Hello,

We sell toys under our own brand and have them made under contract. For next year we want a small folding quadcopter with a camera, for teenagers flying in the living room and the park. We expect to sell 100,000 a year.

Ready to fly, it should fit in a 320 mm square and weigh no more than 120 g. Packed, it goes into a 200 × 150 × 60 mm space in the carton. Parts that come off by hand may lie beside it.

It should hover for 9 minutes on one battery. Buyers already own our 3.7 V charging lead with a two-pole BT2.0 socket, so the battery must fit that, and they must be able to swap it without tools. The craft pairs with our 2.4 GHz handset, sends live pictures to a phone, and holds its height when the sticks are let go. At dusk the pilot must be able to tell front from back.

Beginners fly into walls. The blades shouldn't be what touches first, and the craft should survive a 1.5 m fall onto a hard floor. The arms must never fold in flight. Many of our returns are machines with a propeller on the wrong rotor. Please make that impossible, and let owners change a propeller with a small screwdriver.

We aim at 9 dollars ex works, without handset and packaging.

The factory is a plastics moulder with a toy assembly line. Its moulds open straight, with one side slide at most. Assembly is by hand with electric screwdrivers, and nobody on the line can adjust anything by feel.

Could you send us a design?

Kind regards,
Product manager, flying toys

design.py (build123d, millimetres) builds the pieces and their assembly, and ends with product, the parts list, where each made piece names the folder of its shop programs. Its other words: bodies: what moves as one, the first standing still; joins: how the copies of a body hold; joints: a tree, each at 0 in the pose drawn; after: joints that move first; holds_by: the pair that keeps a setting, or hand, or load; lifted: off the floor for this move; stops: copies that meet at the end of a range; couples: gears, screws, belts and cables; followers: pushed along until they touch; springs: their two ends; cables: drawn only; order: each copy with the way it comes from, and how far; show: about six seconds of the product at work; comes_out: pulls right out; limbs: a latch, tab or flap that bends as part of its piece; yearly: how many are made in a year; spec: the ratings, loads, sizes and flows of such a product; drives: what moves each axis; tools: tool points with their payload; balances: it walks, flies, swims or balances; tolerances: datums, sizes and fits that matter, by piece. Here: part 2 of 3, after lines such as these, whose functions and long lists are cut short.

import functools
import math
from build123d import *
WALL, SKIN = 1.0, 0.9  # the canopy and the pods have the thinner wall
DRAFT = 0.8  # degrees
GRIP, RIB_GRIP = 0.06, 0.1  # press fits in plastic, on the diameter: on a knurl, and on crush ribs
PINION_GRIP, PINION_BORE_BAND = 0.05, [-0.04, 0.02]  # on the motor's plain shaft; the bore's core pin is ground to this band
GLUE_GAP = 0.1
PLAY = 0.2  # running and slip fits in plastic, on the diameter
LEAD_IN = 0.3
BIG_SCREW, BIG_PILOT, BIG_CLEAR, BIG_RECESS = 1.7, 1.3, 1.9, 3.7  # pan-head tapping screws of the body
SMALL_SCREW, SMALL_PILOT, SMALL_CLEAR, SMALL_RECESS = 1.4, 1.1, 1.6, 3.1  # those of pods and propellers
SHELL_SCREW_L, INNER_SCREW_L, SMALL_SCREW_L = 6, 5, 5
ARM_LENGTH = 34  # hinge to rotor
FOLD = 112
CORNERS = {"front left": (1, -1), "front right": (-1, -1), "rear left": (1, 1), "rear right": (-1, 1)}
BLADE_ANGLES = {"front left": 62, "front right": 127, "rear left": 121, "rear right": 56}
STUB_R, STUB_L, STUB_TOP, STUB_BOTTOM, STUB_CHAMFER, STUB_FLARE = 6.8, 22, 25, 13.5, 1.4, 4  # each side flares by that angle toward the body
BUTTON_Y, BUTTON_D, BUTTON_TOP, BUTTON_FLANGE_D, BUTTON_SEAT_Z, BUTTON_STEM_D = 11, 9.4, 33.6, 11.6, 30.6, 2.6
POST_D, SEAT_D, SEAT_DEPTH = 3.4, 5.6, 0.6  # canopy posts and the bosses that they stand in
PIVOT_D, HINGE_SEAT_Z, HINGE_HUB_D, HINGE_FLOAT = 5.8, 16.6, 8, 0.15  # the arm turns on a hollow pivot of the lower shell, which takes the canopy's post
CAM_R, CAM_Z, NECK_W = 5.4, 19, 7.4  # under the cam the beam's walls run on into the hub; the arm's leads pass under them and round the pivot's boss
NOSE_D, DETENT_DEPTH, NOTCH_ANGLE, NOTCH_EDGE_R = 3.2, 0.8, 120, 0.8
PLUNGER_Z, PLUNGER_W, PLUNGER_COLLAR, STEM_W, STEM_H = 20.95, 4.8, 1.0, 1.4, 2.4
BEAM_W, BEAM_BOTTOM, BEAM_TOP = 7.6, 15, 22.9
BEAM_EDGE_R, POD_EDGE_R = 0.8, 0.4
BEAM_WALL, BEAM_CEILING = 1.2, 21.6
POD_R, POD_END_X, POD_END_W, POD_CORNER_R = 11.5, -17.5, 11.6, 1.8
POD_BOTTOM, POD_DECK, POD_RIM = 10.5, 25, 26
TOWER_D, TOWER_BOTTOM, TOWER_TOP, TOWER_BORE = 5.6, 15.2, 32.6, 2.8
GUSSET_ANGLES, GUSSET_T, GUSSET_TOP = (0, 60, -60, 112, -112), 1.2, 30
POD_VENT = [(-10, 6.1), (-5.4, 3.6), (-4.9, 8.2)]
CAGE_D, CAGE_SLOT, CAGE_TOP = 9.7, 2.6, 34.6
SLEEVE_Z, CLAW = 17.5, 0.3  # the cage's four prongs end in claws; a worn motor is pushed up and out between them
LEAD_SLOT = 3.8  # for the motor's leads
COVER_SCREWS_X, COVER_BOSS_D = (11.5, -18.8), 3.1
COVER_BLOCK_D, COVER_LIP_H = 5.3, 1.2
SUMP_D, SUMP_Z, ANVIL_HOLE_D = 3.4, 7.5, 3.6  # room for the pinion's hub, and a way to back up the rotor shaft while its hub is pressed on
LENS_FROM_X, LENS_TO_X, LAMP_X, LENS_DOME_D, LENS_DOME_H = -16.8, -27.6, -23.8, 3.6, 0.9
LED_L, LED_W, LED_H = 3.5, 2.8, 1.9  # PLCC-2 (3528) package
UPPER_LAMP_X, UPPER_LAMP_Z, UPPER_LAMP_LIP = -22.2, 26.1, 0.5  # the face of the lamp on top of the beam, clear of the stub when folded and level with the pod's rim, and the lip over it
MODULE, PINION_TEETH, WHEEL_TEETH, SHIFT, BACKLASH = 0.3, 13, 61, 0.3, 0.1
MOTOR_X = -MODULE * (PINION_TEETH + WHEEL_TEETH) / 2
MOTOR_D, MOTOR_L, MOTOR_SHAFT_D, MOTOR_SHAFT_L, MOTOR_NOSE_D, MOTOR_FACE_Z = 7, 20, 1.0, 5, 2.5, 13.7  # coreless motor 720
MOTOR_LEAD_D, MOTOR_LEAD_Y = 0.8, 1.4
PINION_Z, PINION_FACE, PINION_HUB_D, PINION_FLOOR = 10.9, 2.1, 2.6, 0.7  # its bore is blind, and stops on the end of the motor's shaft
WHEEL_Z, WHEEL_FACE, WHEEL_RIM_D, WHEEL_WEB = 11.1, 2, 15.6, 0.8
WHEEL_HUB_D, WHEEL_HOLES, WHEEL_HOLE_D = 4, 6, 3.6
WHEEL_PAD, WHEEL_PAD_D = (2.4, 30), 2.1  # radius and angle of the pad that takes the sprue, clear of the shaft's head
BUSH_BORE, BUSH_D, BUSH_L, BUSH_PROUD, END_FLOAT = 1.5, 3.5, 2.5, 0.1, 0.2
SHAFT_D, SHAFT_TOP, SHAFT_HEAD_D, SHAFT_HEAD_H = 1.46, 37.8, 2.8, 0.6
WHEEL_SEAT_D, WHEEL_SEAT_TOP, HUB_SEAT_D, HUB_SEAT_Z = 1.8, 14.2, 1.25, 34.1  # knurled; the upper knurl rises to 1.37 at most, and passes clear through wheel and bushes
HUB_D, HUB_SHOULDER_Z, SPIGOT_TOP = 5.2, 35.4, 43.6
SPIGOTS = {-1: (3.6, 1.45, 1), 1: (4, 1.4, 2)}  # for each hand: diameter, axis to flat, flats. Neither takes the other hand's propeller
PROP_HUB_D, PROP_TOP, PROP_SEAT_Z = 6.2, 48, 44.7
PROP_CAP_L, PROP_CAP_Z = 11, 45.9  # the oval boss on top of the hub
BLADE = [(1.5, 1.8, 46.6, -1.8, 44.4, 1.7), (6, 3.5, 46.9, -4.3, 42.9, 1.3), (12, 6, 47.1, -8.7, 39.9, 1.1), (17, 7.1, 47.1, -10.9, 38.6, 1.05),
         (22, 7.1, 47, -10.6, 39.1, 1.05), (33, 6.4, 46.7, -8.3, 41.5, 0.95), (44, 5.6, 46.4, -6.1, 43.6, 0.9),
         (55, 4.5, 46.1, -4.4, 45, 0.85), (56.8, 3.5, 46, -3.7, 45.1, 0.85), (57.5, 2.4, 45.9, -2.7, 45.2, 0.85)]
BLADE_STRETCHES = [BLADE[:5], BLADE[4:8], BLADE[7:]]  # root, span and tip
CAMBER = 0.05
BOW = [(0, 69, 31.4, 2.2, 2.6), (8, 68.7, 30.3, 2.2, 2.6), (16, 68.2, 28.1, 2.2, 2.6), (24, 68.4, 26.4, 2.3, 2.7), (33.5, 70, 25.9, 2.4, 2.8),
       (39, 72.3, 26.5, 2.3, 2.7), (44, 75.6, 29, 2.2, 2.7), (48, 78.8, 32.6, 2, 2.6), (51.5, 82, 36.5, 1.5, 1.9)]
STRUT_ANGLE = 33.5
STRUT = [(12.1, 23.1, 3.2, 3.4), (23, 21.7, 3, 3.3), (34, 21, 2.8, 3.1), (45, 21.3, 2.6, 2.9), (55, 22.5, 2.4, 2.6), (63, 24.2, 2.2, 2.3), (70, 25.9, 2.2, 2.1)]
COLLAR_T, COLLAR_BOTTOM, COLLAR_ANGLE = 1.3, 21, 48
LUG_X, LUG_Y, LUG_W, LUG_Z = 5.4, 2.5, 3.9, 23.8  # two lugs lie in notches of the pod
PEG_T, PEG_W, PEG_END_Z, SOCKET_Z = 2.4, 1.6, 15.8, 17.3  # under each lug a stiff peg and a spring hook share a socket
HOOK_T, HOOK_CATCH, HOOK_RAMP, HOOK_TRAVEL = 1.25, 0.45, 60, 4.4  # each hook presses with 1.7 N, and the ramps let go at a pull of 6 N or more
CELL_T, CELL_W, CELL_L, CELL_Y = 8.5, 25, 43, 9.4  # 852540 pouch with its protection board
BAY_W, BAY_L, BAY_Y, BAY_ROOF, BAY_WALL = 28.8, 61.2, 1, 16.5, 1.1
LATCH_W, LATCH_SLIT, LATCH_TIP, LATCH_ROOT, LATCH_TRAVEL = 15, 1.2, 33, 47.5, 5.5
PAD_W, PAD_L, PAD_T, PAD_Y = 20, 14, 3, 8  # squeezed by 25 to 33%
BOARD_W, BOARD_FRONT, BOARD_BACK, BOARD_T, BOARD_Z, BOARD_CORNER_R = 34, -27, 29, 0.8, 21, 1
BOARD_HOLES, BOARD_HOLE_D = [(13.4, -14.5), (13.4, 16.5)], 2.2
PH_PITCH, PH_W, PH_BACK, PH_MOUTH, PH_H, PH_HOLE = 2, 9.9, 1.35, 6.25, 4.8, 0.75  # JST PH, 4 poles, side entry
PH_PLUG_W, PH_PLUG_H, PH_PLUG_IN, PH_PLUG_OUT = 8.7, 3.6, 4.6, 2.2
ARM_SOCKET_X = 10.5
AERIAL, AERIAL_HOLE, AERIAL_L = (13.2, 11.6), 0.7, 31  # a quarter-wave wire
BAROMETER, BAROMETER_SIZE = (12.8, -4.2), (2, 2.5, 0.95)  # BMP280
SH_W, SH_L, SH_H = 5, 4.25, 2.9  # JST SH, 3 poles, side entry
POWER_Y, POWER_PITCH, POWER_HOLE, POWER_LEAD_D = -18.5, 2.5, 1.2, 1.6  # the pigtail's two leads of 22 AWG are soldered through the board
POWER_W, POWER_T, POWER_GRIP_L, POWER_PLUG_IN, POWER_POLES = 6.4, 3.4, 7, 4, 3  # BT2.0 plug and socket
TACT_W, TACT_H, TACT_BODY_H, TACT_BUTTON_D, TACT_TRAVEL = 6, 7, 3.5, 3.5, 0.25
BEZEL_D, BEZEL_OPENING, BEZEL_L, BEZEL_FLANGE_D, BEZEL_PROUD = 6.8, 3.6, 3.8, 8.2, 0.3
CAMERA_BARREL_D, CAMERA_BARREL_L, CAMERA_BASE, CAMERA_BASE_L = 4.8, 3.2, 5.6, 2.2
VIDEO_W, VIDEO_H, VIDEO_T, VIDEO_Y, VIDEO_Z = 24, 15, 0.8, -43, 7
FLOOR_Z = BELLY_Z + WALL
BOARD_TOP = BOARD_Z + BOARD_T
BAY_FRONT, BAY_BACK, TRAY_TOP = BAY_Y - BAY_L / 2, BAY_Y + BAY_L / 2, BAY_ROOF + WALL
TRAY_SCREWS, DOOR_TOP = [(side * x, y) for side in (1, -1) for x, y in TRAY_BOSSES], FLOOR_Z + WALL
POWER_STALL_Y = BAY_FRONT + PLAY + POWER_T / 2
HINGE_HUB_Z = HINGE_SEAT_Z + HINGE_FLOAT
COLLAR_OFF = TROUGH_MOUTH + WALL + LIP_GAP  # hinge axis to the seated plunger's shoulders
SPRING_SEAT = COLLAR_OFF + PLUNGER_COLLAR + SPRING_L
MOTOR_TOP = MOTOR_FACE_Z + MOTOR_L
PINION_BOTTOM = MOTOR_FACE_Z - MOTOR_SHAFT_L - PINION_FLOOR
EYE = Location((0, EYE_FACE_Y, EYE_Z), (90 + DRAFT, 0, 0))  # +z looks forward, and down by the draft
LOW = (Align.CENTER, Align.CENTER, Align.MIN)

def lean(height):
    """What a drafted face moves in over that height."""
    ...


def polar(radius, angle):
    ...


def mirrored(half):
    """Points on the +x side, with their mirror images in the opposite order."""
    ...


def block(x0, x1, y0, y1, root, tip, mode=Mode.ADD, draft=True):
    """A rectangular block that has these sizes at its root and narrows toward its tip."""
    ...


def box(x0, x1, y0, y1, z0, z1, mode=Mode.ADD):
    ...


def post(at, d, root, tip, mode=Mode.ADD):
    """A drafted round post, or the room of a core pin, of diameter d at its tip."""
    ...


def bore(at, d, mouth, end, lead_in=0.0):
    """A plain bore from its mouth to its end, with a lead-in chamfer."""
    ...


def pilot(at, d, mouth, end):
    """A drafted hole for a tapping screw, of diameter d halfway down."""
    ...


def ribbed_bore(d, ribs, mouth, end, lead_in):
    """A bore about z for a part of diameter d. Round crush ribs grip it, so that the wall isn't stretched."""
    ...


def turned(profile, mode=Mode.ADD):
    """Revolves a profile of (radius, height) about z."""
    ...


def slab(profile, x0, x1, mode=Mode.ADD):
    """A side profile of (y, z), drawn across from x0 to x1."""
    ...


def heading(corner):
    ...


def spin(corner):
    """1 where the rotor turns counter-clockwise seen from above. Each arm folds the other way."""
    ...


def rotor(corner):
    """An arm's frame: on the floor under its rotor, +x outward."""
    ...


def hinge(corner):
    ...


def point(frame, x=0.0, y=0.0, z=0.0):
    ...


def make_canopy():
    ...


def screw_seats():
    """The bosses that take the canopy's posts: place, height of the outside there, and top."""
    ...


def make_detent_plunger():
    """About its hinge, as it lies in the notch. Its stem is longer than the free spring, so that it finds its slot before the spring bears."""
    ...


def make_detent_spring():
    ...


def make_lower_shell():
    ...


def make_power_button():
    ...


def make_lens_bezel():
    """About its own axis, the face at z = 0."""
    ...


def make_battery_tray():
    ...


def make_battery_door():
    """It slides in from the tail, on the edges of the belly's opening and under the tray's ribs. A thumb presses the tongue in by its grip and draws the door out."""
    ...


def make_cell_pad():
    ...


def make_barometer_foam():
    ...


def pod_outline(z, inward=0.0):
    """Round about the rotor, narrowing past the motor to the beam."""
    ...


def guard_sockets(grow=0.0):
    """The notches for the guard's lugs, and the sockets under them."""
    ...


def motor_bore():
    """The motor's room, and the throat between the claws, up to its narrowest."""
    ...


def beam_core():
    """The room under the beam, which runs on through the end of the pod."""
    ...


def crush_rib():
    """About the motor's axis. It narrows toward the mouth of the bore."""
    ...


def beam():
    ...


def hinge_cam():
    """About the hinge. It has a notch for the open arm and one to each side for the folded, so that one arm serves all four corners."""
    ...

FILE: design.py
def make_arm():
    pivot, motor, ceiling = (-ARM_LENGTH, 0), (MOTOR_X, 0), POD_DECK - SKIN
    half, channel = BEAM_W / 2, BEAM_W / 2 - BEAM_WALL
    with BuildPart() as ribs:
        with Locations(motor):
            with PolarLocations(0, 4, 45):
                add(crush_rib())
        bore(motor, MOTOR_D - RIB_GRIP, SLEEVE_Z, MOTOR_TOP + CLAW, LEAD_IN)
    with BuildPart() as socket_walls:
        for side in (1, -1):
            block(LUG_X - SKIN - PLAY, POD_R, side * (LUG_Y - SKIN - PLAY), side * (LUG_Y + LUG_W + SKIN + PLAY), ceiling, SOCKET_Z)
        extrude(pod_outline(POD_BOTTOM, SKIN / 2), POD_DECK - POD_BOTTOM, mode=Mode.INTERSECT)
    with BuildPart() as arm:
        # pod and beam, both open from below
        extrude(pod_outline(POD_BOTTOM), POD_RIM - POD_BOTTOM, taper=DRAFT)
        fillet(arm.faces().sort_by(Axis.Z)[-1].edges(), POD_EDGE_R)
        add(beam())
        extrude(pod_outline(POD_BOTTOM, SKIN), ceiling - POD_BOTTOM, taper=DRAFT, mode=Mode.SUBTRACT)
        extrude(pod_outline(POD_DECK, SKIN + 0.3), POD_RIM - POD_DECK, mode=Mode.SUBTRACT)
        block(MOTOR_X - 2, POD_END_X + 0.6, -half, half, ceiling + 0.5, SLEEVE_Z)  # the beam runs on to the motor's sleeve
        post(pivot, 2 * CAM_R + 0.6, BEAM_BOTTOM - 0.1, CAM_Z, Mode.SUBTRACT)
        block(pivot[0], pivot[0] + STUB_R, -NECK_W / 2, NECK_W / 2, CAM_Z, HINGE_HUB_Z)  # the neck
        block(pivot[0], POD_END_X + 2, -channel, channel, BEAM_BOTTOM - 0.1, BEAM_CEILING, Mode.SUBTRACT)
        add(beam_core(), mode=Mode.SUBTRACT)
        # turret of the upper lamp, which goes in from below
        x, along, across, top = UPPER_LAMP_X, (LED_W + GLUE_GAP) / 2, (LED_L + GLUE_GAP) / 2, UPPER_LAMP_Z + UPPER_LAMP_LIP
        room = lean(UPPER_LAMP_Z - BEAM_CEILING + 0.1)
        block(x - along - SKIN, x + along + SKIN, -across - SKIN, across + SKIN, BEAM_CEILING + 0.5, top)
        block(x - along - room, x + along + room, -across - room, across + room, BEAM_CEILING - 0.1, UPPER_LAMP_Z, Mode.SUBTRACT)
        bore((x, 0), LED_W, top, UPPER_LAMP_Z, LEAD_IN)
        # hinge eye: a cam disc over a hub. The beam's walls run into both, and the leads pass under them
        with Locations(pivot):
            add(hinge_cam())
        post(pivot, HINGE_HUB_D, CAM_Z, HINGE_HUB_Z)
        post(pivot, PIVOT_D + PLAY, HINGE_HUB_Z, BEAM_TOP, Mode.SUBTRACT)
        bore(pivot, PIVOT_D + PLAY + 2 * lean(BEAM_TOP - HINGE_SEAT_Z - 1), HINGE_HUB_Z, HINGE_SEAT_Z + 0.5, LEAD_IN)
        # shaft tower with its gussets and two bush seats
        post((0, 0), TOWER_D, POD_DECK, TOWER_TOP)
        post((0, 0), TOWER_D, ceiling, TOWER_BOTTOM)
        for angle in GUSSET_ANGLES:
            add(gusset().rotate(Axis.Z, angle))
        block(MOTOR_X + 4, -2, -GUSSET_T / 2, GUSSET_T / 2, POD_DECK, GUSSET_TOP - 2)
        post((0, 0), TOWER_BORE, TOWER_BOTTOM, POD_DECK - SKIN / 2, Mode.SUBTRACT)
        post((0, 0), TOWER_BORE, TOWER_TOP, POD_DECK - SKIN / 2, Mode.SUBTRACT)
        add(ribbed_bore(BUSH_D, 6, TOWER_BOTTOM, TOWER_BOTTOM + BUSH_L - BUSH_PROUD, 0.1), mode=Mode.SUBTRACT)
        add(ribbed_bore(BUSH_D, 6, TOWER_TOP, TOWER_TOP - BUSH_L + BUSH_PROUD, 0.1), mode=Mode.SUBTRACT)
        # motor sleeve and cage; the inboard slot runs right through, for the leads
        post(motor, CAGE_D, POD_DECK, CAGE_TOP)
        chamfer(arm.faces().sort_by(Axis.Z)[-1].edges(), 0.5)
        post(motor, CAGE_D, ceiling, SLEEVE_Z)
        add(motor_bore(), mode=Mode.SUBTRACT)
        bore(motor, MOTOR_D - 2 * CLAW, CAGE_TOP, MOTOR_TOP, LEAD_IN)
        add(ribs.part)
        block(MOTOR_X - CAGE_SLOT / 2, MOTOR_X + CAGE_SLOT / 2, -CAGE_D / 2 - 0.5, CAGE_D / 2 + 0.5, CAGE_TOP, POD_RIM + 0.3, Mode.SUBTRACT)
        block(MOTOR_X, MOTOR_X + CAGE_D / 2 + 0.5, -CAGE_SLOT / 2, CAGE_SLOT / 2, CAGE_TOP, GUSSET_TOP - 2, Mode.SUBTRACT)
        for mouth in (CAGE_TOP, SLEEVE_Z - 1.2):
            block(POD_END_X + 1.15, MOTOR_X, -LEAD_SLOT / 2, LEAD_SLOT / 2, mouth, POD_DECK - SKIN / 2, Mode.SUBTRACT)
        with BuildSketch(Plane.XY.offset(ceiling)):
            Polygon(*POD_VENT, align=None)
            mirror(about=Plane.XZ)
        extrude(amount=SKIN, mode=Mode.SUBTRACT)
        # sockets and notches for the guard
        add(socket_walls.part)
        add(guard_sockets(), mode=Mode.SUBTRACT)
        # bosses for the cover's screws
        post((COVER_SCREWS_X[0], 0), COVER_BOSS_D - 0.3, POD_BOTTOM, COLLAR_BOTTOM - 0.1)
        block(COVER_SCREWS_X[0] - COVER_BOSS_D / 2 - 0.25, POD_R - SKIN / 2, -COVER_BOSS_D / 2 - 0.1, COVER_BOSS_D / 2 + 0.1, ceiling, POD_BOTTOM)
        post((COVER_SCREWS_X[1], 0), COVER_BOSS_D, BEAM_CEILING, BEAM_BOTTOM + WALL)
        pilot((COVER_SCREWS_X[0], 0), SMALL_PILOT, POD_BOTTOM, POD_BOTTOM + SMALL_SCREW_L + 1)
        pilot((COVER_SCREWS_X[1], 0), SMALL_PILOT, BEAM_BOTTOM + WALL, BEAM_TOP - SKIN)
    return arm.part


def gusset():
    with BuildPart() as rib:
        with BuildSketch(Plane.XZ):
            Polygon((TOWER_D / 2 - 0.5, POD_DECK), (POD_R - SKIN, POD_DECK), (POD_R - SKIN, POD_RIM - 0.3), (TOWER_D / 2 - 0.5, GUSSET_TOP), align=None)
        extrude(amount=GUSSET_T, both=True)
        block(0, POD_R, -GUSSET_T / 2, GUSSET_T / 2, POD_DECK, GUSSET_TOP, Mode.INTERSECT)
    return rib.part


def make_pod_cover():
    under, inner = POD_BOTTOM - WALL, (COVER_SCREWS_X[1], 0)
    with BuildPart() as cover:
        extrude(pod_outline(under, 0.35), WALL, taper=-15)
        with BuildSketch(Plane.XY.offset(under)):
            with Locations((COVER_SCREWS_X[0], 0)):
                Circle(COVER_BOSS_D / 2 + 0.2)
        extrude(amount=WALL)
        for x0, x1, height in ((-14.5, -8.5, COVER_LIP_H), (2, 8, WHEEL_Z - END_FLOAT - POD_BOTTOM)):  # the lips that locate it in the pod are low beside the wheel
            with BuildSketch(Plane.XY.offset(POD_BOTTOM)):
                add(pod_outline(0, SKIN + PLAY / 2))
                add(pod_outline(0, SKIN + WALL + PLAY / 2), mode=Mode.SUBTRACT)
                with Locations(((x0 + x1) / 2, 0)):
                    Rectangle(x1 - x0, 2 * POD_R, mode=Mode.INTERSECT)
            extrude(amount=height)
        post((MOTOR_X, 0), SUMP_D + 2 * WALL, under, SUMP_Z - WALL)
        post((MOTOR_X, 0), SUMP_D, POD_BOTTOM, SUMP_Z, Mode.SUBTRACT)
        # the block under the beam closes the pod's end and clamps the light lens
        post(inner, COVER_BLOCK_D - 0.15, under, BEAM_BOTTOM)
        block(POD_END_X + 0.1, POD_END_X + WALL + 0.15, -BEAM_W / 2 + 0.1, BEAM_W / 2 - 0.1, POD_BOTTOM, BEAM_BOTTOM)
        post(inner, SMALL_RECESS, under, BEAM_BOTTOM - WALL, Mode.SUBTRACT)
        for side in (1, -1):  # props under the motor's face
            post((MOTOR_X, side * 3.2), 1.2, POD_BOTTOM, MOTOR_FACE_Z - 0.3)
        for x in COVER_SCREWS_X:
            bore((x, 0), SMALL_CLEAR, under, BEAM_BOTTOM)
        with BuildSketch(Plane.XY.offset(under)):  # cooling slots
            with PolarLocations(5.7, 6, 30):
                SlotOverall(5, 2.8)
            Circle(ANVIL_HOLE_D / 2)
        extrude(amount=WALL, mode=Mode.SUBTRACT)
    return cover.part


def make_light_lens():
    top, width = BEAM_BOTTOM + WALL, BEAM_W - 2 * BEAM_WALL - PLAY
    with BuildPart() as lens:
        with BuildSketch(Plane.XY.offset(BEAM_BOTTOM)):
            with Locations(((LENS_FROM_X + LENS_TO_X) / 2, 0)):
                RectangleRounded(LENS_FROM_X - LENS_TO_X, width, 0.5)
            with Locations((COVER_SCREWS_X[1], 0)):
                Circle(SMALL_CLEAR / 2, mode=Mode.SUBTRACT)
        extrude(amount=WALL)
        with BuildSketch(Plane.XY.offset(top)):  # the LED's pocket
            with Locations((LAMP_X, 0)):
                RectangleRounded(LED_L + 2 * WALL + 0.1, LED_W + 2 * WALL + 0.1, 0.5)
                Rectangle(LED_L + GLUE_GAP, LED_W + GLUE_GAP, mode=Mode.SUBTRACT)
        extrude(amount=LED_H - 0.5)
        with BuildSketch(Plane.XZ):
            with BuildLine():
                Polyline((LAMP_X + LENS_DOME_D / 2, BEAM_BOTTOM), (LAMP_X, BEAM_BOTTOM), (LAMP_X, BEAM_BOTTOM - LENS_DOME_H))
                TangentArc((LAMP_X, BEAM_BOTTOM - LENS_DOME_H), (LAMP_X + LENS_DOME_D / 2, BEAM_BOTTOM), tangent=(1, 0))
            make_face()
        revolve(axis=Axis((LAMP_X, 0, 0), (0, 0, 1)))
    return lens.part


# ================================================================ Rotor drive

def gear_outline(teeth, shift, z, first_tooth):
    """Involute teeth of 20 degrees."""
    pressure = math.radians(20)
    pitch = MODULE * teeth / 2
    base, tip, root = pitch * math.cos(pressure), pitch + MODULE * (0.95 + shift), pitch - MODULE * (1.35 - shift)
    involute = lambda r: math.tan(a := math.acos(min(base / r, 1))) - a
    thickness = MODULE * (math.pi / 2 + 2 * shift * math.tan(pressure)) - BACKLASH / 2
    half = lambda r: math.degrees(thickness / (2 * pitch) + involute(pitch) - involute(r))
    start, step = max(base, root), 360 / teeth
    flank = [start, (start + tip) / 2, tip]
    with BuildSketch(Plane.XY.offset(z)) as outline:
        with BuildLine():
            for k in range(teeth):
                middle = first_tooth + k * step
                for side in (1, -1):
                    ThreePointArc(*[polar(r, middle + side * half(r)) for r in flank])
                    if start > root:
                        Line(polar(root, middle + side * half(start)), polar(start, middle + side * half(start)))
                Line(polar(tip, middle - half(tip)), polar(tip, middle + half(tip)))
                Line(polar(root, middle + half(start)), polar(root, middle + step - half(start)))
        make_face()
    return outline.sketch


def make_pinion():
    with BuildPart() as pinion:
        extrude(gear_outline(PINION_TEETH, SHIFT, PINION_Z, 0), PINION_FACE)
        post((0, 0), PINION_HUB_D, PINION_Z, PINION_BOTTOM)
        bore((0, 0), MOTOR_SHAFT_D - PINION_GRIP, PINION_Z + PINION_FACE, PINION_BOTTOM + PINION_FLOOR, 0.12)
    return pinion.part


def make_gear_wheel():
    web = WHEEL_Z + (WHEEL_FACE - WHEEL_WEB) / 2
    with BuildPart() as wheel:
        extrude(gear_outline(WHEEL_TEETH, -SHIFT, WHEEL_Z, 180 + 180 / WHEEL_TEETH), WHEEL_FACE)
        post((0, 0), WHEEL_RIM_D, WHEEL_Z, web, Mode.SUBTRACT)
        post((0, 0), WHEEL_RIM_D, WHEEL_Z + WHEEL_FACE, web + WHEEL_WEB, Mode.SUBTRACT)
        post((0, 0), WHEEL_HUB_D, web, WHEEL_Z)
        post(polar(*WHEEL_PAD), WHEEL_PAD_D, web, WHEEL_Z)
        post((0, 0), WHEEL_HUB_D, web + WHEEL_WEB, TOWER_BOTTOM - BUSH_PROUD - END_FLOAT)  # bears on the lower bush and carries the lift
        with BuildSketch(Plane.XY.offset(web)):
            with PolarLocations((WHEEL_RIM_D + WHEEL_HUB_D) / 4, WHEEL_HOLES):
                Circle(WHEEL_HOLE_D / 2)
        extrude(amount=WHEEL_WEB, mode=Mode.SUBTRACT)
        bore((0, 0), WHEEL_SEAT_D - GRIP, WHEEL_Z, TOWER_BOTTOM, 0.2)
    return wheel.part


def shaft_profile():
    """Head, the wheel's seat, the journal and the hub's seat, each thinner than the one before."""
    bottom, head = WHEEL_Z - SHAFT_HEAD_H, SHAFT_HEAD_D / 2
    return [(0, bottom), (head - 0.2, bottom), (head, bottom + 0.2), (head, WHEEL_Z), (WHEEL_SEAT_D / 2, WHEEL_Z), (WHEEL_SEAT_D / 2, WHEEL_SEAT_TOP), (SHAFT_D / 2, WHEEL_SEAT_TOP + 0.4),
            (SHAFT_D / 2, HUB_SEAT_Z - 0.2), (HUB_SEAT_D / 2, HUB_SEAT_Z), (HUB_SEAT_D / 2, SHAFT_TOP - 0.3), (HUB_SEAT_D / 2 - 0.1, SHAFT_TOP), (0, SHAFT_TOP)]


def make_rotor_shaft():
    """The knurls under the wheel and under the hub are drawn plain"""
    with BuildPart() as shaft:
        turned(shaft_profile())
    return shaft.part


def spigot(hand, clearance, root, tip):
    """The flatted spigot that drives the propeller."""
    d, flat, flats = SPIGOTS[hand]
    face = flat + clearance / 2 + lean(tip - root)
    with BuildPart() as part:
        post((0, 0), d + clearance, root, tip)
        block(-d, d, -face if flats == 2 else -d, face, root, tip, Mode.INTERSECT)
    return part.part


def rotor_hub(hand):
    """Pressed on until the shaft's end meets the floor of its bore, which leaves the end float. The mouth of the bore takes the journal, so that the thin end isn't bent."""
    bottom = TOWER_TOP + BUSH_PROUD + END_FLOAT
    with BuildPart() as hub:
        post((0, 0), HUB_D - 0.4, HUB_SHOULDER_Z, bottom)
        add(spigot(hand, 0, HUB_SHOULDER_Z, SPIGOT_TOP))
        chamfer(hub.faces().sort_by(Axis.Z)[-1].edges(), 0.2)
        bore((0, 0), BUSH_BORE, bottom, HUB_SEAT_Z - 0.15, 0.2)
        bore((0, 0), HUB_SEAT_D - GRIP, HUB_SEAT_Z - 0.15, SHAFT_TOP, (BUSH_BORE - HUB_SEAT_D + GRIP) / 2)
        bore((0, 0), SMALL_PILOT, SPIGOT_TOP, PROP_SEAT_Z - SMALL_SCREW_L - 0.6)
    return hub.part


def make_rotor_hub():
    return rotor_hub(-1)


def make_rotor_hub_ccw():
    return rotor_hub(1)


def camber_line(row, u):
    """A point on a blade section's mean line; u runs from -1 at the trailing edge to 1 at the leading edge."""
    _, lead_y, lead_z, trail_y, trail_z, _ = row
    t = (u + 1) / 2
    return trail_y + t * (lead_y - trail_y), trail_z + t * (lead_z - trail_z) + CAMBER * (lead_y - trail_y) * (1 - u * u)


def blade_section(row, hand):
    radius, lead_y, lead_z, trail_y, trail_z, thickness = row
    depth = thickness * math.hypot(1, (lead_z - trail_z) / (lead_y - trail_y))
    points = []
    for k in range(16):
        u, v = math.sin(k * math.pi / 8), math.cos(k * math.pi / 8)
        y, z = camber_line(row, u)
        points.append(Vector(radius, hand * y, z + depth / 2 * math.copysign(round(abs(v), 9) ** 0.6, v)))
    return Wire([Edge.make_spline(points, periodic=True, parameters=list(range(17)))])


def blade(hand):
    """One blade along +x."""
    with BuildPart() as part:
        for rows in BLADE_STRETCHES:
            add(Solid.make_loft([blade_section(row, hand) for row in rows]))
    return part.part


def make_propeller(hand):
    """hand: 1 turns counter-clockwise seen from above, -1 clockwise."""
    with BuildPart() as propeller:
        with BuildSketch(Plane.XY.offset(SPIGOT_TOP)):
            Ellipse(PROP_CAP_L / 2, PROP_HUB_D / 2 + 0.1)
        extrude(amount=PROP_TOP - SPIGOT_TOP)
        chamfer(propeller.faces().sort_by(Axis.Z)[-1].edges(), LEAD_IN)
        under = [camber_line(BLADE[1], -0.9), (1.5, PROP_CAP_Z), (PROP_HUB_D, PROP_CAP_Z), (PROP_HUB_D, HUB_SHOULDER_Z), (-PROP_HUB_D, HUB_SHOULDER_Z)]
        for side, x in ((hand, 0), (-hand, -PROP_CAP_L)):  # over each trailing edge the boss runs down into the blade
            slab([(side * y, z) for y, z in under], x, x + PROP_CAP_L, Mode.SUBTRACT)
        post((0, 0), PROP_HUB_D - 2 * lean(PROP_CAP_Z - HUB_SHOULDER_Z), PROP_CAP_Z, HUB_SHOULDER_Z)
        with PolarLocations(0, 2):
            add(blade(hand))
        add(spigot(hand, PLAY / 2, HUB_SHOULDER_Z, SPIGOT_TOP), mode=Mode.SUBTRACT)
        post((0, 0), SMALL_RECESS + 0.3, PROP_TOP, PROP_SEAT_Z, Mode.SUBTRACT)
        bore((0, 0), SMALL_CLEAR, PROP_SEAT_Z, SPIGOT_TOP)
    return propeller.part


def make_propeller_ccw():
    return make_propeller(1)


def make_propeller_cw():
    return make_propeller(-1)


# ================================================================ Guard

def bow_rows():
    return [(-angle, *rest) for angle, *rest in BOW[:0:-1]] + BOW


def rod(sections):
    """A rod through upright elliptical sections of (centre, direction in plan, width, depth)."""
    planes = [(Plane(centre, x_dir=(0, 0, 1), z_dir=polar(1, direction)), width, depth) for centre, direction, width, depth in sections]
    return Solid.make_loft([Wire([Edge.make_ellipse(depth / 2 + 0.01, width / 2, plane)]) for plane, width, depth in planes])


def sector(inner, outer, angle, z):
    with BuildSketch(Plane.XY.offset(z)) as ring:
        Circle(outer)
        if inner:
            Circle(inner, mode=Mode.SUBTRACT)
        Polygon((0, 0), polar(2 * outer, -angle), (2 * outer, 0), polar(2 * outer, angle), align=None, mode=Mode.INTERSECT)
    return ring.sketch


def hook_profile():
    """The spring hook, from the front: its barb points to the arm's middle and catches under the socket."""
    wall = LUG_Y - PLAY + lean(LUG_Z - SOCKET_Z)
    neck, crest = LUG_Y - 0.06, wall - HOOK_CATCH
    ramp_top = SOCKET_Z - PLAY / 2
    ramp_foot = ramp_top - (neck - crest) / math.tan(math.radians(HOOK_RAMP))
    return [(LUG_Y, LUG_Z), (neck, ramp_top), (crest, ramp_foot), (crest, ramp_foot - 0.3), (LUG_Y, PEG_END_Z), (neck + HOOK_T - 0.05, PEG_END_Z), (LUG_Y + HOOK_T, LUG_Z)]


@functools.cache
def lug():
    far = LUG_Y + LUG_W
    with BuildPart() as hook:
        slab(hook_profile(), LUG_X - 1, LUG_X + PEG_T + 1)
        block(LUG_X, LUG_X + PEG_T, 0, far, LUG_Z, PEG_END_Z, Mode.INTERSECT)
    with BuildPart() as part:
        block(LUG_X, POD_R + 1, LUG_Y, far, LUG_Z, POD_RIM)
        with Locations((0, 0, LUG_Z)):
            Cylinder(POD_R + COLLAR_T / 2, POD_RIM - LUG_Z, align=LOW, mode=Mode.INTERSECT)
        block(LUG_X, LUG_X + PEG_T, far - PEG_W, far, LUG_Z, PEG_END_Z)
        chamfer(part.faces().sort_by(Axis.Z)[0].edges(), LEAD_IN)
        add(hook.part)
    return part.part


def make_guard():
    waist = STRUT[0][1]
    with BuildPart() as guard:
        for z in (POD_RIM, COLLAR_BOTTOM):
            extrude(sector(POD_R, POD_R + COLLAR_T, COLLAR_ANGLE, waist), z - waist, taper=DRAFT)
        for side in (1, -1):
            add(rod([((*polar(r, side * STRUT_ANGLE), z), side * STRUT_ANGLE, width, depth) for r, z, width, depth in STRUT]))
        bow = [((*polar(r, angle), z), angle + 90, width, depth) for angle, r, z, width, depth in bow_rows()]
        for stretch in (bow[:4], bow[3:-3], bow[-4:]):  # a horn, the arch, a horn
            add(rod(stretch))
        add(lug())
        add(mirror(lug(), Plane.XZ, mode=Mode.PRIVATE))
    return guard.part


# ================================================================ Flight board and bought parts

def arm_socket(corner):
    """At the middle of the socket's row of pins; its mouth looks along -y."""
    sx, sy = CORNERS[corner]
    return Location((sx * ARM_SOCKET_X, BOARD_FRONT + PH_MOUTH if sy < 0 else BOARD_BACK - PH_MOUTH, BOARD_TOP), (0, 0, 0 if sy < 0 else 180))


PH_PINS = [(k - 1.5) * PH_PITCH for k in range(4)]
CAMERA_SOCKET = Pos(0, BOARD_FRONT + SH_L + 0.9, BOARD_TOP)
POWER_PAIR = Pos(0, POWER_STALL_Y, DOOR_TOP + POWER_W / 2)  # about the face where plug and socket meet
BEZEL = EYE * Pos(0, 0, BEZEL_PROUD)


def make_flight_board():
    with BuildPart() as board:
        with BuildSketch():
            with Locations((0, (BOARD_FRONT + BOARD_BACK) / 2)):
                RectangleRounded(BOARD_W, BOARD_BACK - BOARD_FRONT, BOARD_CORNER_R)
            with Locations(*mirrored(BOARD_HOLES)):
                Circle(BOARD_HOLE_D / 2, mode=Mode.SUBTRACT)
            with Locations(*[point(arm_socket(corner), x)[:2] for corner in CORNERS for x in PH_PINS]):
                Circle(PH_HOLE / 2, mode=Mode.SUBTRACT)
            with Locations((-POWER_PITCH / 2, POWER_Y), (POWER_PITCH / 2, POWER_Y)):
                Circle(POWER_HOLE / 2, mode=Mode.SUBTRACT)
            with Locations(AERIAL):
                Circle(AERIAL_HOLE / 2, mode=Mode.SUBTRACT)
        extrude(amount=BOARD_T)
    return board.part


def make_arm_socket():
    """JST S4B-PH-K."""
    with BuildPart() as socket:
        box(-PH_W / 2, PH_W / 2, -PH_MOUTH, PH_BACK, 0, PH_H)
        box(-PH_PLUG_W / 2, PH_PLUG_W / 2, -PH_MOUTH, PH_PLUG_IN - PH_MOUTH, (PH_H - PH_PLUG_H) / 2, (PH_H + PH_PLUG_H) / 2, Mode.SUBTRACT)
        box(-2, 2, -PH_MOUTH, PH_PLUG_IN - PH_MOUTH, PH_H / 2, PH_H, Mode.SUBTRACT)  # keyway
        with Locations(*[(x, 0, -3.2) for x in PH_PINS]):
            Box(0.5, 0.5, 3.2, align=LOW)
    return socket.part


def make_arm_plug():
    """JST PHR-4, in its socket's frame."""
    with BuildPart() as plug:
        box(-(PH_PLUG_W + GRIP) / 2, (PH_PLUG_W + GRIP) / 2, -PH_MOUTH - PH_PLUG_OUT, PH_PLUG_IN - PH_MOUTH, (PH_H - PH_PLUG_H) / 2, (PH_H + PH_PLUG_H) / 2)
        box(-1.8, 1.8, -PH_MOUTH - PH_PLUG_OUT, PH_PLUG_IN - PH_MOUTH - 1, PH_H / 2, PH_H)  # key
        box(-PH_W / 2, PH_W / 2, -PH_MOUTH - PH_PLUG_OUT, -PH_MOUTH - PH_PLUG_OUT + 0.8, 0.4, PH_H)  # finger grip
    return plug.part


def make_camera_socket():
    """JST SM03B-SRSS."""
    with BuildPart() as socket:
        box(-SH_W / 2, SH_W / 2, -SH_L, 0, 0, SH_H)
        box(-2, 2, -SH_L, -1, 0.5, SH_H - 0.5, Mode.SUBTRACT)
    return socket.part


def make_camera_plug():
    """JST SHR-03V, in its socket's frame."""
    with BuildPart() as plug:
        box(-2 - GRIP / 2, 2 + GRIP / 2, -SH_L - 1.8, -1, 0.5, SH_H - 0.5)
        box(-SH_W / 2, SH_W / 2, -SH_L - 1.8, -SH_L - 1, 0.3, SH_H - 0.3)
    return plug.part


def keyed(width, depth, x):
    """The outline of the battery plug across its axis: two corners are cut, so that it goes in one way only."""
    with BuildSketch(Plane.YZ.offset(x)) as outline:
        Rectangle(depth, width)
        chamfer(outline.vertices().group_by(Axis.Y)[-1], 0.7)
    return outline.sketch


def power_grip(side):
    """The body of plug or socket, with a hollow for finger and thumb in each broad face."""
    with BuildPart() as grip:
        extrude(keyed(POWER_W, POWER_T, 0), side * POWER_GRIP_L)
        for face in (1, -1):
            box(side * 1.2, side * (POWER_GRIP_L - 1.2), face * (POWER_T / 2 - 0.2), face * POWER_T, -POWER_W / 2 + 0.9, POWER_W / 2 - 0.9, Mode.SUBTRACT)
    return grip.part


def make_battery_socket():
    """On the flight board's pigtail."""
    with BuildPart() as socket:
        add(power_grip(-1))
        extrude(keyed(POWER_W - 1.2, POWER_T - 1.2, 0), -POWER_PLUG_IN, mode=Mode.SUBTRACT)
    return socket.part


def make_battery_plug():
    """On the cell's leads."""
    with BuildPart() as plug:
        add(power_grip(1))
        extrude(keyed(POWER_W - 1.2 + GRIP, POWER_T - 1.2 + GRIP, 0), -POWER_PLUG_IN)
    return plug.part


def make_cell():
    with BuildPart() as cell:
        Box(CELL_W, CELL_L, CELL_T, align=LOW)
        fillet(cell.edges().filter_by(Axis.Y), 1.8)
        fillet(cell.faces().sort_by(Axis.Y)[-1].edges(), 0.8)
    return cell.part


def make_barometer():
    with BuildPart() as sensor:
        Box(*BAROMETER_SIZE, align=LOW)
    return sensor.part


def make_switch_body():
    with BuildPart() as body:
        Box(TACT_W, TACT_W, TACT_BODY_H, align=LOW)
        with GridLocations(TACT_W + 1.5, 4.5, 2, 2):
            Box(1.5, 0.7, 0.3, align=LOW)
        bore((0, 0), TACT_BUTTON_D + 0.2, TACT_BODY_H, TACT_BODY_H - 0.8 - TACT_TRAVEL)
    return body.part


def make_switch_plunger():
    with BuildPart() as plunger:
        with Locations((0, 0, TACT_BODY_H - 0.8)):
            Cylinder(TACT_BUTTON_D / 2, TACT_H - TACT_BODY_H + 0.8, align=LOW)
        chamfer(plunger.faces().sort_by(Axis.Z)[-1].edges(), 0.15)
    return plunger.part


def make_camera():
    """In the bezel's frame."""
    back = -WALL - CAMERA_BARREL_L
    with BuildPart() as camera:
        turned([(0, -0.55), (0.9, -0.7), (1.5, -WALL), (CAMERA_BARREL_D / 2, -WALL), (CAMERA_BARREL_D / 2, back), (0, back)])
        box(-CAMERA_BASE / 2, CAMERA_BASE / 2, -CAMERA_BASE / 2, CAMERA_BASE / 2, back - CAMERA_BASE_L, back)
    return camera.part


def make_video_board():
    """Upright, about the middle of its lower edge."""
    with BuildPart() as board:
        Box(VIDEO_W, VIDEO_T, VIDEO_H, align=LOW)
        box(-7, 7, VIDEO_T / 2, VIDEO_T / 2 + 1.8, 1.5, 10.5)  # shield over the radio
        box(-4, 4, -VIDEO_T / 2 - 1.2, -VIDEO_T / 2, 8, 12)  # socket for the camera's ribbon
    return board.part


def make_motor_can():
    """The front face on z = 0, the shaft toward +z."""
    with BuildPart() as can:
        with Locations((0, 0, -MOTOR_L)):
            Cylinder(MOTOR_D / 2, MOTOR_L, align=LOW)
        fillet(can.edges().group_by(Axis.Z)[-1], 0.4)
        Cylinder(MOTOR_NOSE_D / 2, 0.5, align=LOW)
        bore((0, 0), MOTOR_D - 1, -MOTOR_L, 0.4 - MOTOR_L)
        bore((0, 0), MOTOR_SHAFT_D + 0.06, 0.5, 2 - MOTOR_L)
    return can.part


def make_motor_shaft():
    with BuildPart() as shaft:
        with Locations((0, 0, 3 - MOTOR_L)):
            Cylinder(MOTOR_SHAFT_D / 2, MOTOR_L - 3 + MOTOR_SHAFT_L, align=LOW)
        chamfer(shaft.edges().group_by(Axis.Z)[-1], 0.1)
    return shaft.part


def make_bush():
    with BuildPart() as bush:
        Cylinder(BUSH_D / 2, BUSH_L, align=LOW)
        chamfer(bush.edges().filter_by(GeomType.CIRCLE), 0.15)
        bore((0, 0), BUSH_BORE, 0, BUSH_L)
    return bush.part


def make_led():
    with BuildPart() as led:
        Box(LED_L, LED_W, LED_H, align=LOW)
        bore((0, 0), 2.2, 0, 0.2)
    return led.part


def tapping_screw(d, length):
    """Pan head with a cross recess; the head bears on z = 0."""
    head, height = 1.9 * d, 0.83 * d
    with BuildPart() as screw:
        turned([(0, -length), (0.15, -length), (d / 2, 0.8 * d - length), (d / 2, 0), (head / 2, 0), (head / 2, 0.55 * height), (0.35 * head, height), (0, height)])
        with Locations((0, 0, height)):
            for angle in (0, 90):
                Box(0.55 * head, 0.22 * d, height, rotation=(0, 0, angle), mode=Mode.SUBTRACT)
    return screw.part


def make_shell_screw():
    return tapping_screw(BIG_SCREW, SHELL_SCREW_L)


def make_inner_screw():
    return tapping_screw(BIG_SCREW, INNER_SCREW_L)


def make_small_screw():
    return tapping_screw(SMALL_SCREW, SMALL_SCREW_L)


# ================================================================ Assembly

UPSIDE_DOWN = Rot(180, 0, 0)
ROTORS = [rotor(corner) for corner in CORNERS]
BLADES = {corner: rotor(corner) * Rot(0, 0, BLADE_ANGLES[corner] - heading(corner)) for corner in CORNERS}
MOTOR = Pos(MOTOR_X, 0, MOTOR_FACE_Z) * UPSIDE_DOWN
UPPER_LAMP = Pos(UPPER_LAMP_X, 0, UPPER_LAMP_Z) * Rot(0, 0, 90) * UPSIDE_DOWN

if __name__ == "__main__":
    arm, pod_cover, light_lens, guard = make_arm(), make_pod_cover(), make_light_lens(), make_guard()
    pinion, gear_wheel, rotor_shaft, hub_cw, hub_ccw = make_pinion(), make_gear_wheel(), make_rotor_shaft(), make_rotor_hub(), make_rotor_hub_ccw()
    propeller_cw, propeller_ccw = make_propeller_cw(), make_propeller_ccw()
    motor_can, motor_shaft, bush, led = make_motor_can(), make_motor_shaft(), make_bush(), make_led()
    socket, plug, plunger, spring = make_arm_socket(), make_arm_plug(), make_detent_plunger(), make_detent_spring()
    shell_screw, inner_screw, small_screw = make_shell_screw(), make_inner_screw(), make_small_screw()
    assembly = Compound(children=[
        Pos(0, 0, 0) * make_lower_shell(),  # Lower shell-1
        Pos(0, 0, 0) * make_canopy(),  # Canopy-1
        Pos(0, BUTTON_Y, 0) * make_power_button(),  # Power button-1
        Pos(0, 0, 0) * make_battery_tray(),  # Battery tray-1
        Pos(0, 0, 0) * make_battery_door(),  # Battery door-1
        Pos(0, CELL_Y, DOOR_TOP) * make_cell(),  # Cell-1
        Pos(0, PAD_Y, BAY_ROOF - PAD_T) * make_cell_pad(),  # Cell pad-1
        Pos(0, 0, BOARD_Z) * make_flight_board(),  # Flight board-1
        Pos(*BAROMETER, BOARD_TOP) * make_barometer(),  # Barometer-1
        Pos(*BAROMETER, BOARD_TOP + BAROMETER_SIZE[2]) * make_barometer_foam(),  # Barometer foam-1
        Pos(0, BUTTON_Y, BOARD_TOP) * make_switch_body(),  # Switch body-1
        Pos(0, BUTTON_Y, BOARD_TOP) * make_switch_plunger(),  # Switch plunger-1
        POWER_PAIR * make_battery_socket(),  # Battery socket-1
        POWER_PAIR * make_battery_plug(),  # Battery plug-1
        CAMERA_SOCKET * make_camera_socket(),  # Camera socket-1
        CAMERA_SOCKET * make_camera_plug(),  # Camera plug-1
        *[arm_socket(corner) * socket for corner in CORNERS],  # Arm socket
        *[arm_socket(corner) * plug for corner in CORNERS],  # Arm plug
        BEZEL * make_lens_bezel(),  # Lens bezel-1
        BEZEL * make_camera(),  # Camera-1
        Pos(0, VIDEO_Y, VIDEO_Z) * make_video_board(),  # Video board-1
        *[place * arm for place in ROTORS],  # Arm
        *[hinge(corner) * plunger for corner in CORNERS],  # Detent plunger
        *[hinge(corner) * Pos(-SPRING_SEAT, 0, PLUNGER_Z) * Rot(0, 90, 0) * spring for corner in CORNERS],  # Detent spring
        *[place * pod_cover for place in ROTORS],  # Pod cover
        *[place * light_lens for place in ROTORS],  # Light lens
        *[place * Pos(LAMP_X, 0, BEAM_BOTTOM + WALL) * led for place in ROTORS[:2]],  # Blue LED
        *[place * UPPER_LAMP * led for place in ROTORS[:2]],  # Blue LED
        *[place * Pos(LAMP_X, 0, BEAM_BOTTOM + WALL) * led for place in ROTORS[2:]],  # Red LED
        *[place * UPPER_LAMP * led for place in ROTORS[2:]],  # Red LED
        *[place * MOTOR * motor_can for place in ROTORS],  # Motor can
        *[place * MOTOR * motor_shaft for place in ROTORS],  # Motor shaft
        *[place * Pos(MOTOR_X, 0, 0) * pinion for place in ROTORS],  # Pinion
        *[place * Pos(0, 0, TOWER_BOTTOM - BUSH_PROUD) * bush for place in ROTORS],  # Bush
        *[place * Pos(0, 0, TOWER_TOP + BUSH_PROUD - BUSH_L) * bush for place in ROTORS],  # Bush
        *[place * gear_wheel for place in ROTORS],  # Gear wheel
        *[place * rotor_shaft for place in ROTORS],  # Rotor shaft
        *[BLADES[corner] * hub_cw for corner in CORNERS if spin(corner) < 0],  # Rotor hub
        *[BLADES[corner] * hub_ccw for corner in CORNERS if spin(corner) > 0],  # Rotor hub CCW
        *[BLADES[corner] * propeller_cw for corner in CORNERS if spin(corner) < 0],  # Propeller CW

        *[BLADES[corner] * propeller_ccw for corner in CORNERS if spin(corner) > 0],  # Propeller CCW
        *[place * guard for place in ROTORS],  # Guard
        *[Pos(*at, top - SEAT_DEPTH - WALL) * UPSIDE_DOWN * shell_screw for at, _, top in screw_seats()],  # Shell screw
        *[Pos(*at, TRAY_TOP) * inner_screw for at in TRAY_SCREWS],  # Tray screw
        *[Pos(*at, BOARD_TOP) * inner_screw for at in mirrored(BOARD_HOLES)],  # Board screw
        *[place * Pos(COVER_SCREWS_X[0], 0, POD_BOTTOM - WALL) * UPSIDE_DOWN * small_screw for place in ROTORS],  # Cover screw
        *[place * Pos(COVER_SCREWS_X[1], 0, BEAM_BOTTOM - WALL) * UPSIDE_DOWN * small_screw for place in ROTORS],  # Cover screw
        *[BLADES[corner] * Pos(0, 0, PROP_SEAT_Z) * small_screw for corner in CORNERS],  # Propeller screw
    ])


# ================================================================ Product

UP, DOWN = [0, 0, 1], [0, 0, -1]
NUMBER = {corner: k for k, corner in enumerate(CORNERS, 1)}
PROPELLER = {"front left": "Propeller CW-1", "front right": "Propeller CCW-1", "rear left": "Propeller CCW-2", "rear right": "Propeller CW-2"}
HUB = {"front left": "Rotor hub-1", "front right": "Rotor hub CCW-1", "rear left": "Rotor hub CCW-2", "rear right": "Rotor hub-2"}
LED = {"front left": "Blue LED-1", "front right": "Blue LED-2", "rear left": "Red LED-1", "rear right": "Red LED-2"}
UPPER_LED = {"front left": "Blue LED-3", "front right": "Blue LED-4", "rear left": "Red LED-3", "rear right": "Red LED-4"}  # ordered wired to the lower ones, with 15 mm of lead between
BLACK, WHITE = "#2b2728 plastic", "#f4f4f6 plastic"
GUARD_LIFTS, PARKED_ANGLE, SHOW_TURNS = {-1: 70, 1: 90}, 35, 5
HANDS = {"left": 1, "right": -1}
MOTOR_NAME = "coreless motor 7 x 20, shaft 1, 3.7 V, 48000 rpm"  # ordered in pairs: red and blue leads for one direction, white and black for the other
POWER_COPIES = ["Battery socket-1", "Battery plug-1"]
SWITCH_NAME = "tactile switch 6 x 6 x 7, surface mount, 1.6 N"


def made(name, material, finish, **more):
    return {name: {"folder": name.lower().replace(" ", "_"), "material": material, "finish": finish, **more}}


def bought(name, title, material, finish, grams):
    return {name: {"bought": title, "material": material, "finish": finish, "grams": grams}}


def copies(name, count):
    return [f"{name}-{k}" for k in range(1, count + 1)]


def put(names, way, travel):
    return {"put": [names] if isinstance(names, str) else names, "from": way, "travel": travel}


def first(*names):
    return {"put": list(names)}


def each(entries):
    """The entries of all four corners in one list."""
    return [entry for corner in CORNERS for entry in entries(corner, NUMBER[corner])]


def toward(frame, x=0.0, y=0.0, z=0.0):
    return [round(a - b, 3) for a, b in zip(point(frame, x, y, z), point(frame))]


def crosswise(corner):
    return 360 * SHOW_TURNS + (spin(corner) * (heading(corner) + 90 - BLADE_ANGLES[corner])) % 180


def parked(corner):
    """The next angle at which all blades lie parallel, so that the arms can fold."""
    return crosswise(corner) + (spin(corner) * (PARKED_ANGLE - heading(corner) - 90)) % 180


def guard_lift(corner):
    return GUARD_LIFTS[spin(corner)]


def every(joint, value):
    return {f"{corner} {joint}": value(corner) for corner in CORNERS}


def corner_bodies(corner, k):
    return [(f"{corner} arm", [f"Arm-{k}", f"Pod cover-{k}", f"Light lens-{k}", LED[corner], UPPER_LED[corner], f"Motor can-{k}", f"Bush-{k}", f"Bush-{k + 4}", f"Cover screw-{k}", f"Cover screw-{k + 4}"]),
            (f"{corner} propeller", [PROPELLER[corner], HUB[corner], f"Rotor shaft-{k}", f"Gear wheel-{k}", f"Propeller screw-{k}"]),
            (f"{corner} armature", [f"Motor shaft-{k}", f"Pinion-{k}"]),
            (f"{corner} guard", [f"Guard-{k}"]), (f"{corner} plunger", [f"Detent plunger-{k}"])]


def corner_joins(corner, k):
    return [[f"Bush-{k}", f"Arm-{k}", "press"], [f"Bush-{k + 4}", f"Arm-{k}", "press"], [f"Motor can-{k}", f"Arm-{k}", "press"],
            [f"Pinion-{k}", f"Motor shaft-{k}", "press"], [f"Gear wheel-{k}", f"Rotor shaft-{k}", "press"], [HUB[corner], f"Rotor shaft-{k}", "press"],
            [LED[corner], f"Light lens-{k}", "glue"], [UPPER_LED[corner], f"Arm-{k}", "glue"], [f"Arm socket-{k}", "Flight board-1", "solder"], [f"Arm plug-{k}", f"Arm socket-{k}", "press"]]


def corner_joints(corner, k):
    frame, arm = rotor(corner), f"{corner} arm"
    return [{"name": f"{corner} fold", "type": "hinge", "on": "fuselage", "moves": arm, "at": point(hinge(corner), z=CAM_Z), "axis": [0, 0, -spin(corner)],
             "range": [0, FOLD], "after": every("guard plug", guard_lift), "holds_by": [f"Detent plunger-{k}", f"Arm-{k}"]},
            {"name": f"{corner} detent", "type": "slide", "on": "fuselage", "moves": f"{corner} plunger", "at": point(hinge(corner), -COLLAR_OFF, z=PLUNGER_Z), "axis": toward(frame, -1),
             "range": [0, DETENT_DEPTH + PLAY]},
            {"name": f"{corner} rotor", "type": "hinge", "on": arm, "moves": f"{corner} propeller", "at": point(frame, z=POD_DECK), "axis": [0, 0, spin(corner)]},
            {"name": f"{corner} motor", "type": "hinge", "on": arm, "moves": f"{corner} armature", "at": point(frame, MOTOR_X, z=MOTOR_FACE_Z), "axis": [0, 0, spin(corner)]},
            {"name": f"{corner} guard plug", "type": "slide", "on": arm, "moves": f"{corner} guard", "at": point(frame, LUG_X + PEG_T / 2, LUG_Y + LUG_W - PEG_W / 2, LUG_Z), "axis": UP,
             "range": [0, guard_lift(corner)], "after": {f"{corner} rotor": crosswise(corner) % 180}, "comes_out": True, "holds_by": [f"Guard-{k}", f"Arm-{k}"]}]


def corner_hooks(corner, k):
    frame, middle = rotor(corner), LUG_Y + HOOK_T / 2
    return [{"name": f"{corner} {hand} hook", "of": f"Guard-{k}", "at": point(frame, LUG_X + PEG_T / 2, side * middle, LUG_Z), "axis": toward(frame, side), "range": [0, HOOK_TRAVEL],
             "box": [[LUG_X - 0.5, side * middle - 1.2, PEG_END_Z - 0.5], [LUG_X + PEG_T + 0.5, side * middle + 1.2, LUG_Z - 0.2]]} for hand, side in HANDS.items()]


def corner_followers(corner, k):
    return [{"joint": f"{corner} detent", "between": [f"Detent plunger-{k}", f"Arm-{k}"], "toward": -1},
            *({"joint": f"{corner} {hand} hook", "between": [f"{corner} {hand} hook", f"Arm-{k}"], "toward": -1} for hand in HANDS)]


def latch_limb():
    half = (LATCH_W + LATCH_SLIT) / 2
    return {"name": "door latch", "of": "Battery door-1", "box": [[-half, LATCH_TIP - LATCH_SLIT / 2, 0], [half, LATCH_ROOT - 0.2, DOOR_TOP + 1]],
            "at": [0, LATCH_ROOT, FLOOR_Z + WALL / 2], "axis": [-1, 0, 0], "range": [0, LATCH_TRAVEL]}


def corner_steps(corner, k):
    return [{"group": f"motor {k}", "steps": [first(f"Motor can-{k}", f"Motor shaft-{k}"), put(f"Pinion-{k}", DOWN, 6)]},
            {"group": f"shaft {k}", "steps": [first(f"Rotor shaft-{k}"), put(f"Gear wheel-{k}", UP, 28)]},
            {"group": f"detent {k}", "steps": [first(f"Detent plunger-{k}"), put(f"Detent spring-{k}", toward(rotor(corner), -1), 9)]},
            {"group": f"light {k}", "steps": [first(f"Light lens-{k}"), put(LED[corner], UP, 4)]},
            {"group": f"arm {k}", "steps": [first(f"Arm-{k}"), put(f"Bush-{k}", DOWN, 10), put(f"Bush-{k + 4}", UP, 5), put(f"@motor {k}", DOWN, 25), put(f"@shaft {k}", DOWN, 30),
                                            put(HUB[corner], UP, 8), put(UPPER_LED[corner], DOWN, 14), put(f"@light {k}", DOWN, 10), put(f"Pod cover-{k}", DOWN, 8),
                                            put([f"Cover screw-{k}", f"Cover screw-{k + 4}"], DOWN, 12)]}]


def cable(d, colour, *stations):
    """stations: (body, frame, point, direction), the last two in that frame."""
    return {"d": d, "finish": f"{colour} pvc", "through": [[body, point(frame, *at), toward(frame, *way)] for body, frame, at, way in stations]}


def corner_cables(corner, k):
    """Two motor leads and two LED leads: along the beam, down under its wall, round the closed side of the hinge, through the stub, and in a loop that pays out for folding to the arm's plug."""
    arm, frame, closed, plug = f"{corner} arm", rotor(corner), spin(corner), arm_socket(corner)
    top, pivot, mouth, out = MOTOR_TOP - 0.4, -ARM_LENGTH, -PH_MOUTH - PH_PLUG_OUT, []
    sx, sy = CORNERS[corner]
    plus, minus = ("red", "blue") if spin(corner) < 0 else ("white", "black")
    # With offset and height at the lens's end, then radius and height at the hinge
    leads = [(MOTOR_LEAD_D, plus, 1, 1.3, 17.5, 4.9, 15.9), (MOTOR_LEAD_D, minus, -1, -0.6, 17.7, 4.4, 15), (0.5, "yellow", 1, 0.7, 17, 5.3, 15.1), (0.5, "green", -1, 0.4, 18.3, 4.3, 16.3)]
    for pin, (d, colour, side, offset, height, radius, z) in zip(PH_PINS, leads):
        y = side * closed
        if d == MOTOR_LEAD_D:
            start = [((MOTOR_X, y * MOTOR_LEAD_Y, top), (0, 0, 1)), ((MOTOR_X - 2.3, y, top + 2.5), (-1, -0.25 * y, 0)), ((MOTOR_X - 4.6, y * 0.6, top), (0, 0, -1)),
                     ((MOTOR_X - 4.3, y, 21.2), (0, 0.1 * y, -1)), ((COVER_SCREWS_X[1], y * 2.07, 18.3), (-1, 0, 0)), ((-22, y * 2, 18.6), (-1, 0, 0.1 * (1 - side)))]
        else:
            start = [((LAMP_X + 1, y * 0.6, BEAM_BOTTOM + WALL + LED_H), (0, 0, 1)), ((LAMP_X - 0.8, y * 0.4, 19.6), (-1, 0, 0))]
            # on to the upper lamp; drawn taut, though its 15 mm fold into the beam as the lens goes in
            out.append(cable(0.3, colour, (arm, frame, (LAMP_X + 1.5, y, BEAM_BOTTOM + WALL + LED_H), (0, 0, 1)), (arm, frame, (LAMP_X + 1.5, y, UPPER_LAMP_Z - LED_H), (0, 0, 1))))
        along, across = polar(radius, closed * 45)
        stations = [(arm, frame, at, way) for at, way in [*start, ((LENS_TO_X, closed * offset, height), (-1, closed * 0.1, -1)), ((pivot + along, across, z), (-1, closed, 0))]]
        stations += [("fuselage", frame, (pivot, closed * radius, z), (-1, closed * 0.1, 0)), ("fuselage", frame, (pivot - 15, closed * radius, z + 2), (-1, -closed * 0.1, -0.1)),
                     ("fuselage", Pos(0, 0, 0), (sx * 17, BAY_Y + sy * 39, z - 5), (-sx, 0, 0)),
                     ("fuselage", plug, (pin, mouth - 9, -3), (0, 0, 1)), ("fuselage", plug, (pin, mouth, PH_H / 2), (0, 1, 0))]
        out.append(cable(d, colour, *stations))
    return out


def body_cables():
    here, out = Pos(0, 0, 0), []
    bend, (_, y, middle) = 3 * POWER_LEAD_D, point(POWER_PAIR)
    for side, colour in ((1, "red"), (-1, "black")):  # pigtail and cell leads lie in loops, so that plug and socket come 20 mm out of the bay, where fingers part them
        x, z, reach = side * POWER_PITCH / 2, middle - side * POWER_POLES / 2, POWER_GRIP_L + bend
        out.append(cable(POWER_LEAD_D, colour, ("fuselage", here, (x, POWER_Y, BOARD_Z), (0, 0, -1)), ("fuselage", here, (x, POWER_Y, BAY_ROOF - 0.5), (0, 0, -1)),
                         ("fuselage", here, (x - bend - 0.6, y + 2 * bend, z), (-1, 0, 0)), ("battery lead", here, (-reach, y + bend, z), (0, -1, 0)), ("battery lead", here, (-POWER_GRIP_L, y, z), (1, 0, 0))))
        out.append(cable(POWER_LEAD_D, colour, ("battery lead", here, (POWER_GRIP_L, y, z), (1, 0, 0)), ("battery lead", here, (reach, y + bend, z), (0, 1, 0)),
                         ("battery", here, (POWER_GRIP_L, CELL_Y - CELL_L / 2, z), (0, 1, 0))))
    for x, colour in ((-1, "yellow"), (0, "black"), (1, "red")):
        out.append(cable(0.6, colour, ("fuselage", CAMERA_SOCKET, (x, -SH_L - 1.8, SH_H / 2), (0, -1, 0)), ("fuselage", here, (x, VIDEO_Y + VIDEO_T / 2, VIDEO_Z + VIDEO_H - 2), (0, -1, 0))))
    for x in (-1.5, -0.5, 0.5, 1.5):
        out.append(cable(0.3, "orange", ("fuselage", BEZEL, (x, 0, -WALL - CAMERA_BARREL_L - CAMERA_BASE_L), (0, 0, -1)), ("fuselage", here, (x, VIDEO_Y - VIDEO_T / 2 - 1.2, VIDEO_Z + 10), (0, 1, 0))))
    rise = PAD_T + 1.5
    out.append(cable(0.6, "grey", ("fuselage", here, (*AERIAL, BOARD_TOP), (0, 0, 1)), ("fuselage", here, (AERIAL[0], AERIAL[1] - rise, BOARD_TOP + rise), (0, -1, 0)),
                     ("fuselage", here, (AERIAL[0], AERIAL[1] - rise - AERIAL_L + rise * math.pi / 2, BOARD_TOP + rise), (0, -1, 0))))
    return out


product = {
    "name": "Folding toy camera quadcopter",
    "yearly": 100000,
    "pieces": {
        **made("Canopy", "ABS", WHITE), **made("Power button", "ABS", WHITE), **made("Lower shell", "ABS", BLACK),
        **made("Battery tray", "ABS", BLACK), **made("Battery door", "ABS", BLACK), **made("Lens bezel", "ABS", "#6b6869 plastic"),
        **made("Arm", "ABS", BLACK), **made("Pod cover", "ABS", BLACK), **made("Light lens", "PC", "clear"), **made("Guard", "PP", BLACK),
        **made("Propeller CW", "PP", "#3d3a3b plastic"), **made("Propeller CCW", "PP", "#3d3a3b plastic"),
        **made("Rotor hub", "acetal (POM)", BLACK), **made("Rotor hub CCW", "acetal (POM)", BLACK), **made("Detent plunger", "acetal (POM)", BLACK),
        **made("Gear wheel", "acetal (POM)", "white plastic"), **made("Pinion", "PA6", "white plastic"),
        **made("Rotor shaft", "stainless steel 304", "steel"), **made("Detent spring", "spring steel", "steel"),
        **made("Cell pad", "foam", "black foam"), **made("Barometer foam", "foam", "black foam"), **made("Flight board", "FR4", "green"),
        **bought("Motor can", MOTOR_NAME, "steel", "blackened steel", 3.13), **bought("Motor shaft", MOTOR_NAME, "stainless steel", "steel", 0.18),
        **bought("Bush", "sintered bronze bush 1.5 x 3.5 x 2.5, oil-filled", "sintered bronze", "bronze", 0.13),
        **bought("Cell", "lithium polymer pouch cell 852540, 3.7 V, 600 mAh, 25C, with protection board (overcharge, deep discharge, short circuit)", "foil pouch, lithium polymer", "silver foil", 16),
        **bought("Battery socket", "battery socket BT2.0 on two leads, 2 poles, keyed, 9 A (15 A peak)", "PA6", "white plastic", 0.3),
        **bought("Battery plug", "battery plug BT2.0, 2 poles, keyed, 9 A (15 A peak)", "PA6", "white plastic", 0.3),
        **bought("Arm socket", "socket JST S4B-PH-K, 4 poles, 2 A", "PA6", "white plastic", 0.3),
        **bought("Arm plug", "plug JST PHR-4, 4 poles, 2 A", "PA6", "white plastic", 0.15),
        **bought("Camera socket", "socket JST SM03B-SRSS, 3 poles, 1 A", "PA6", "white plastic", 0.07),
        **bought("Camera plug", "plug JST SHR-03V, 3 poles, 1 A", "PA6", "white plastic", 0.03),
        **bought("Switch body", SWITCH_NAME, "PA6", "black plastic", 0.25), **bought("Switch plunger", SWITCH_NAME, "acetal (POM)", "grey plastic", 0.06),
        **bought("Barometer", "pressure sensor BMP280, LGA-8", "stainless steel", "steel", 0.01),
        **bought("Camera", "camera module 0.3 MP, fixed focus, with ribbon", "PC", "black plastic", 0.3),
        **bought("Video board", "Wi-Fi video circuit board (PCB) 24 x 15 with ribbon connector, 2.4 GHz, 3.7 V 1 W", "FR4", "blue", 1.8),
        **bought("Blue LED", "wired LED 3528, blue, 3 V 15 mA", "epoxy", "#3aa8ff plastic", 0.03),
        **bought("Red LED", "wired LED 3528, red-orange, 2 V 15 mA", "epoxy", "#ff5a2a plastic", 0.03),
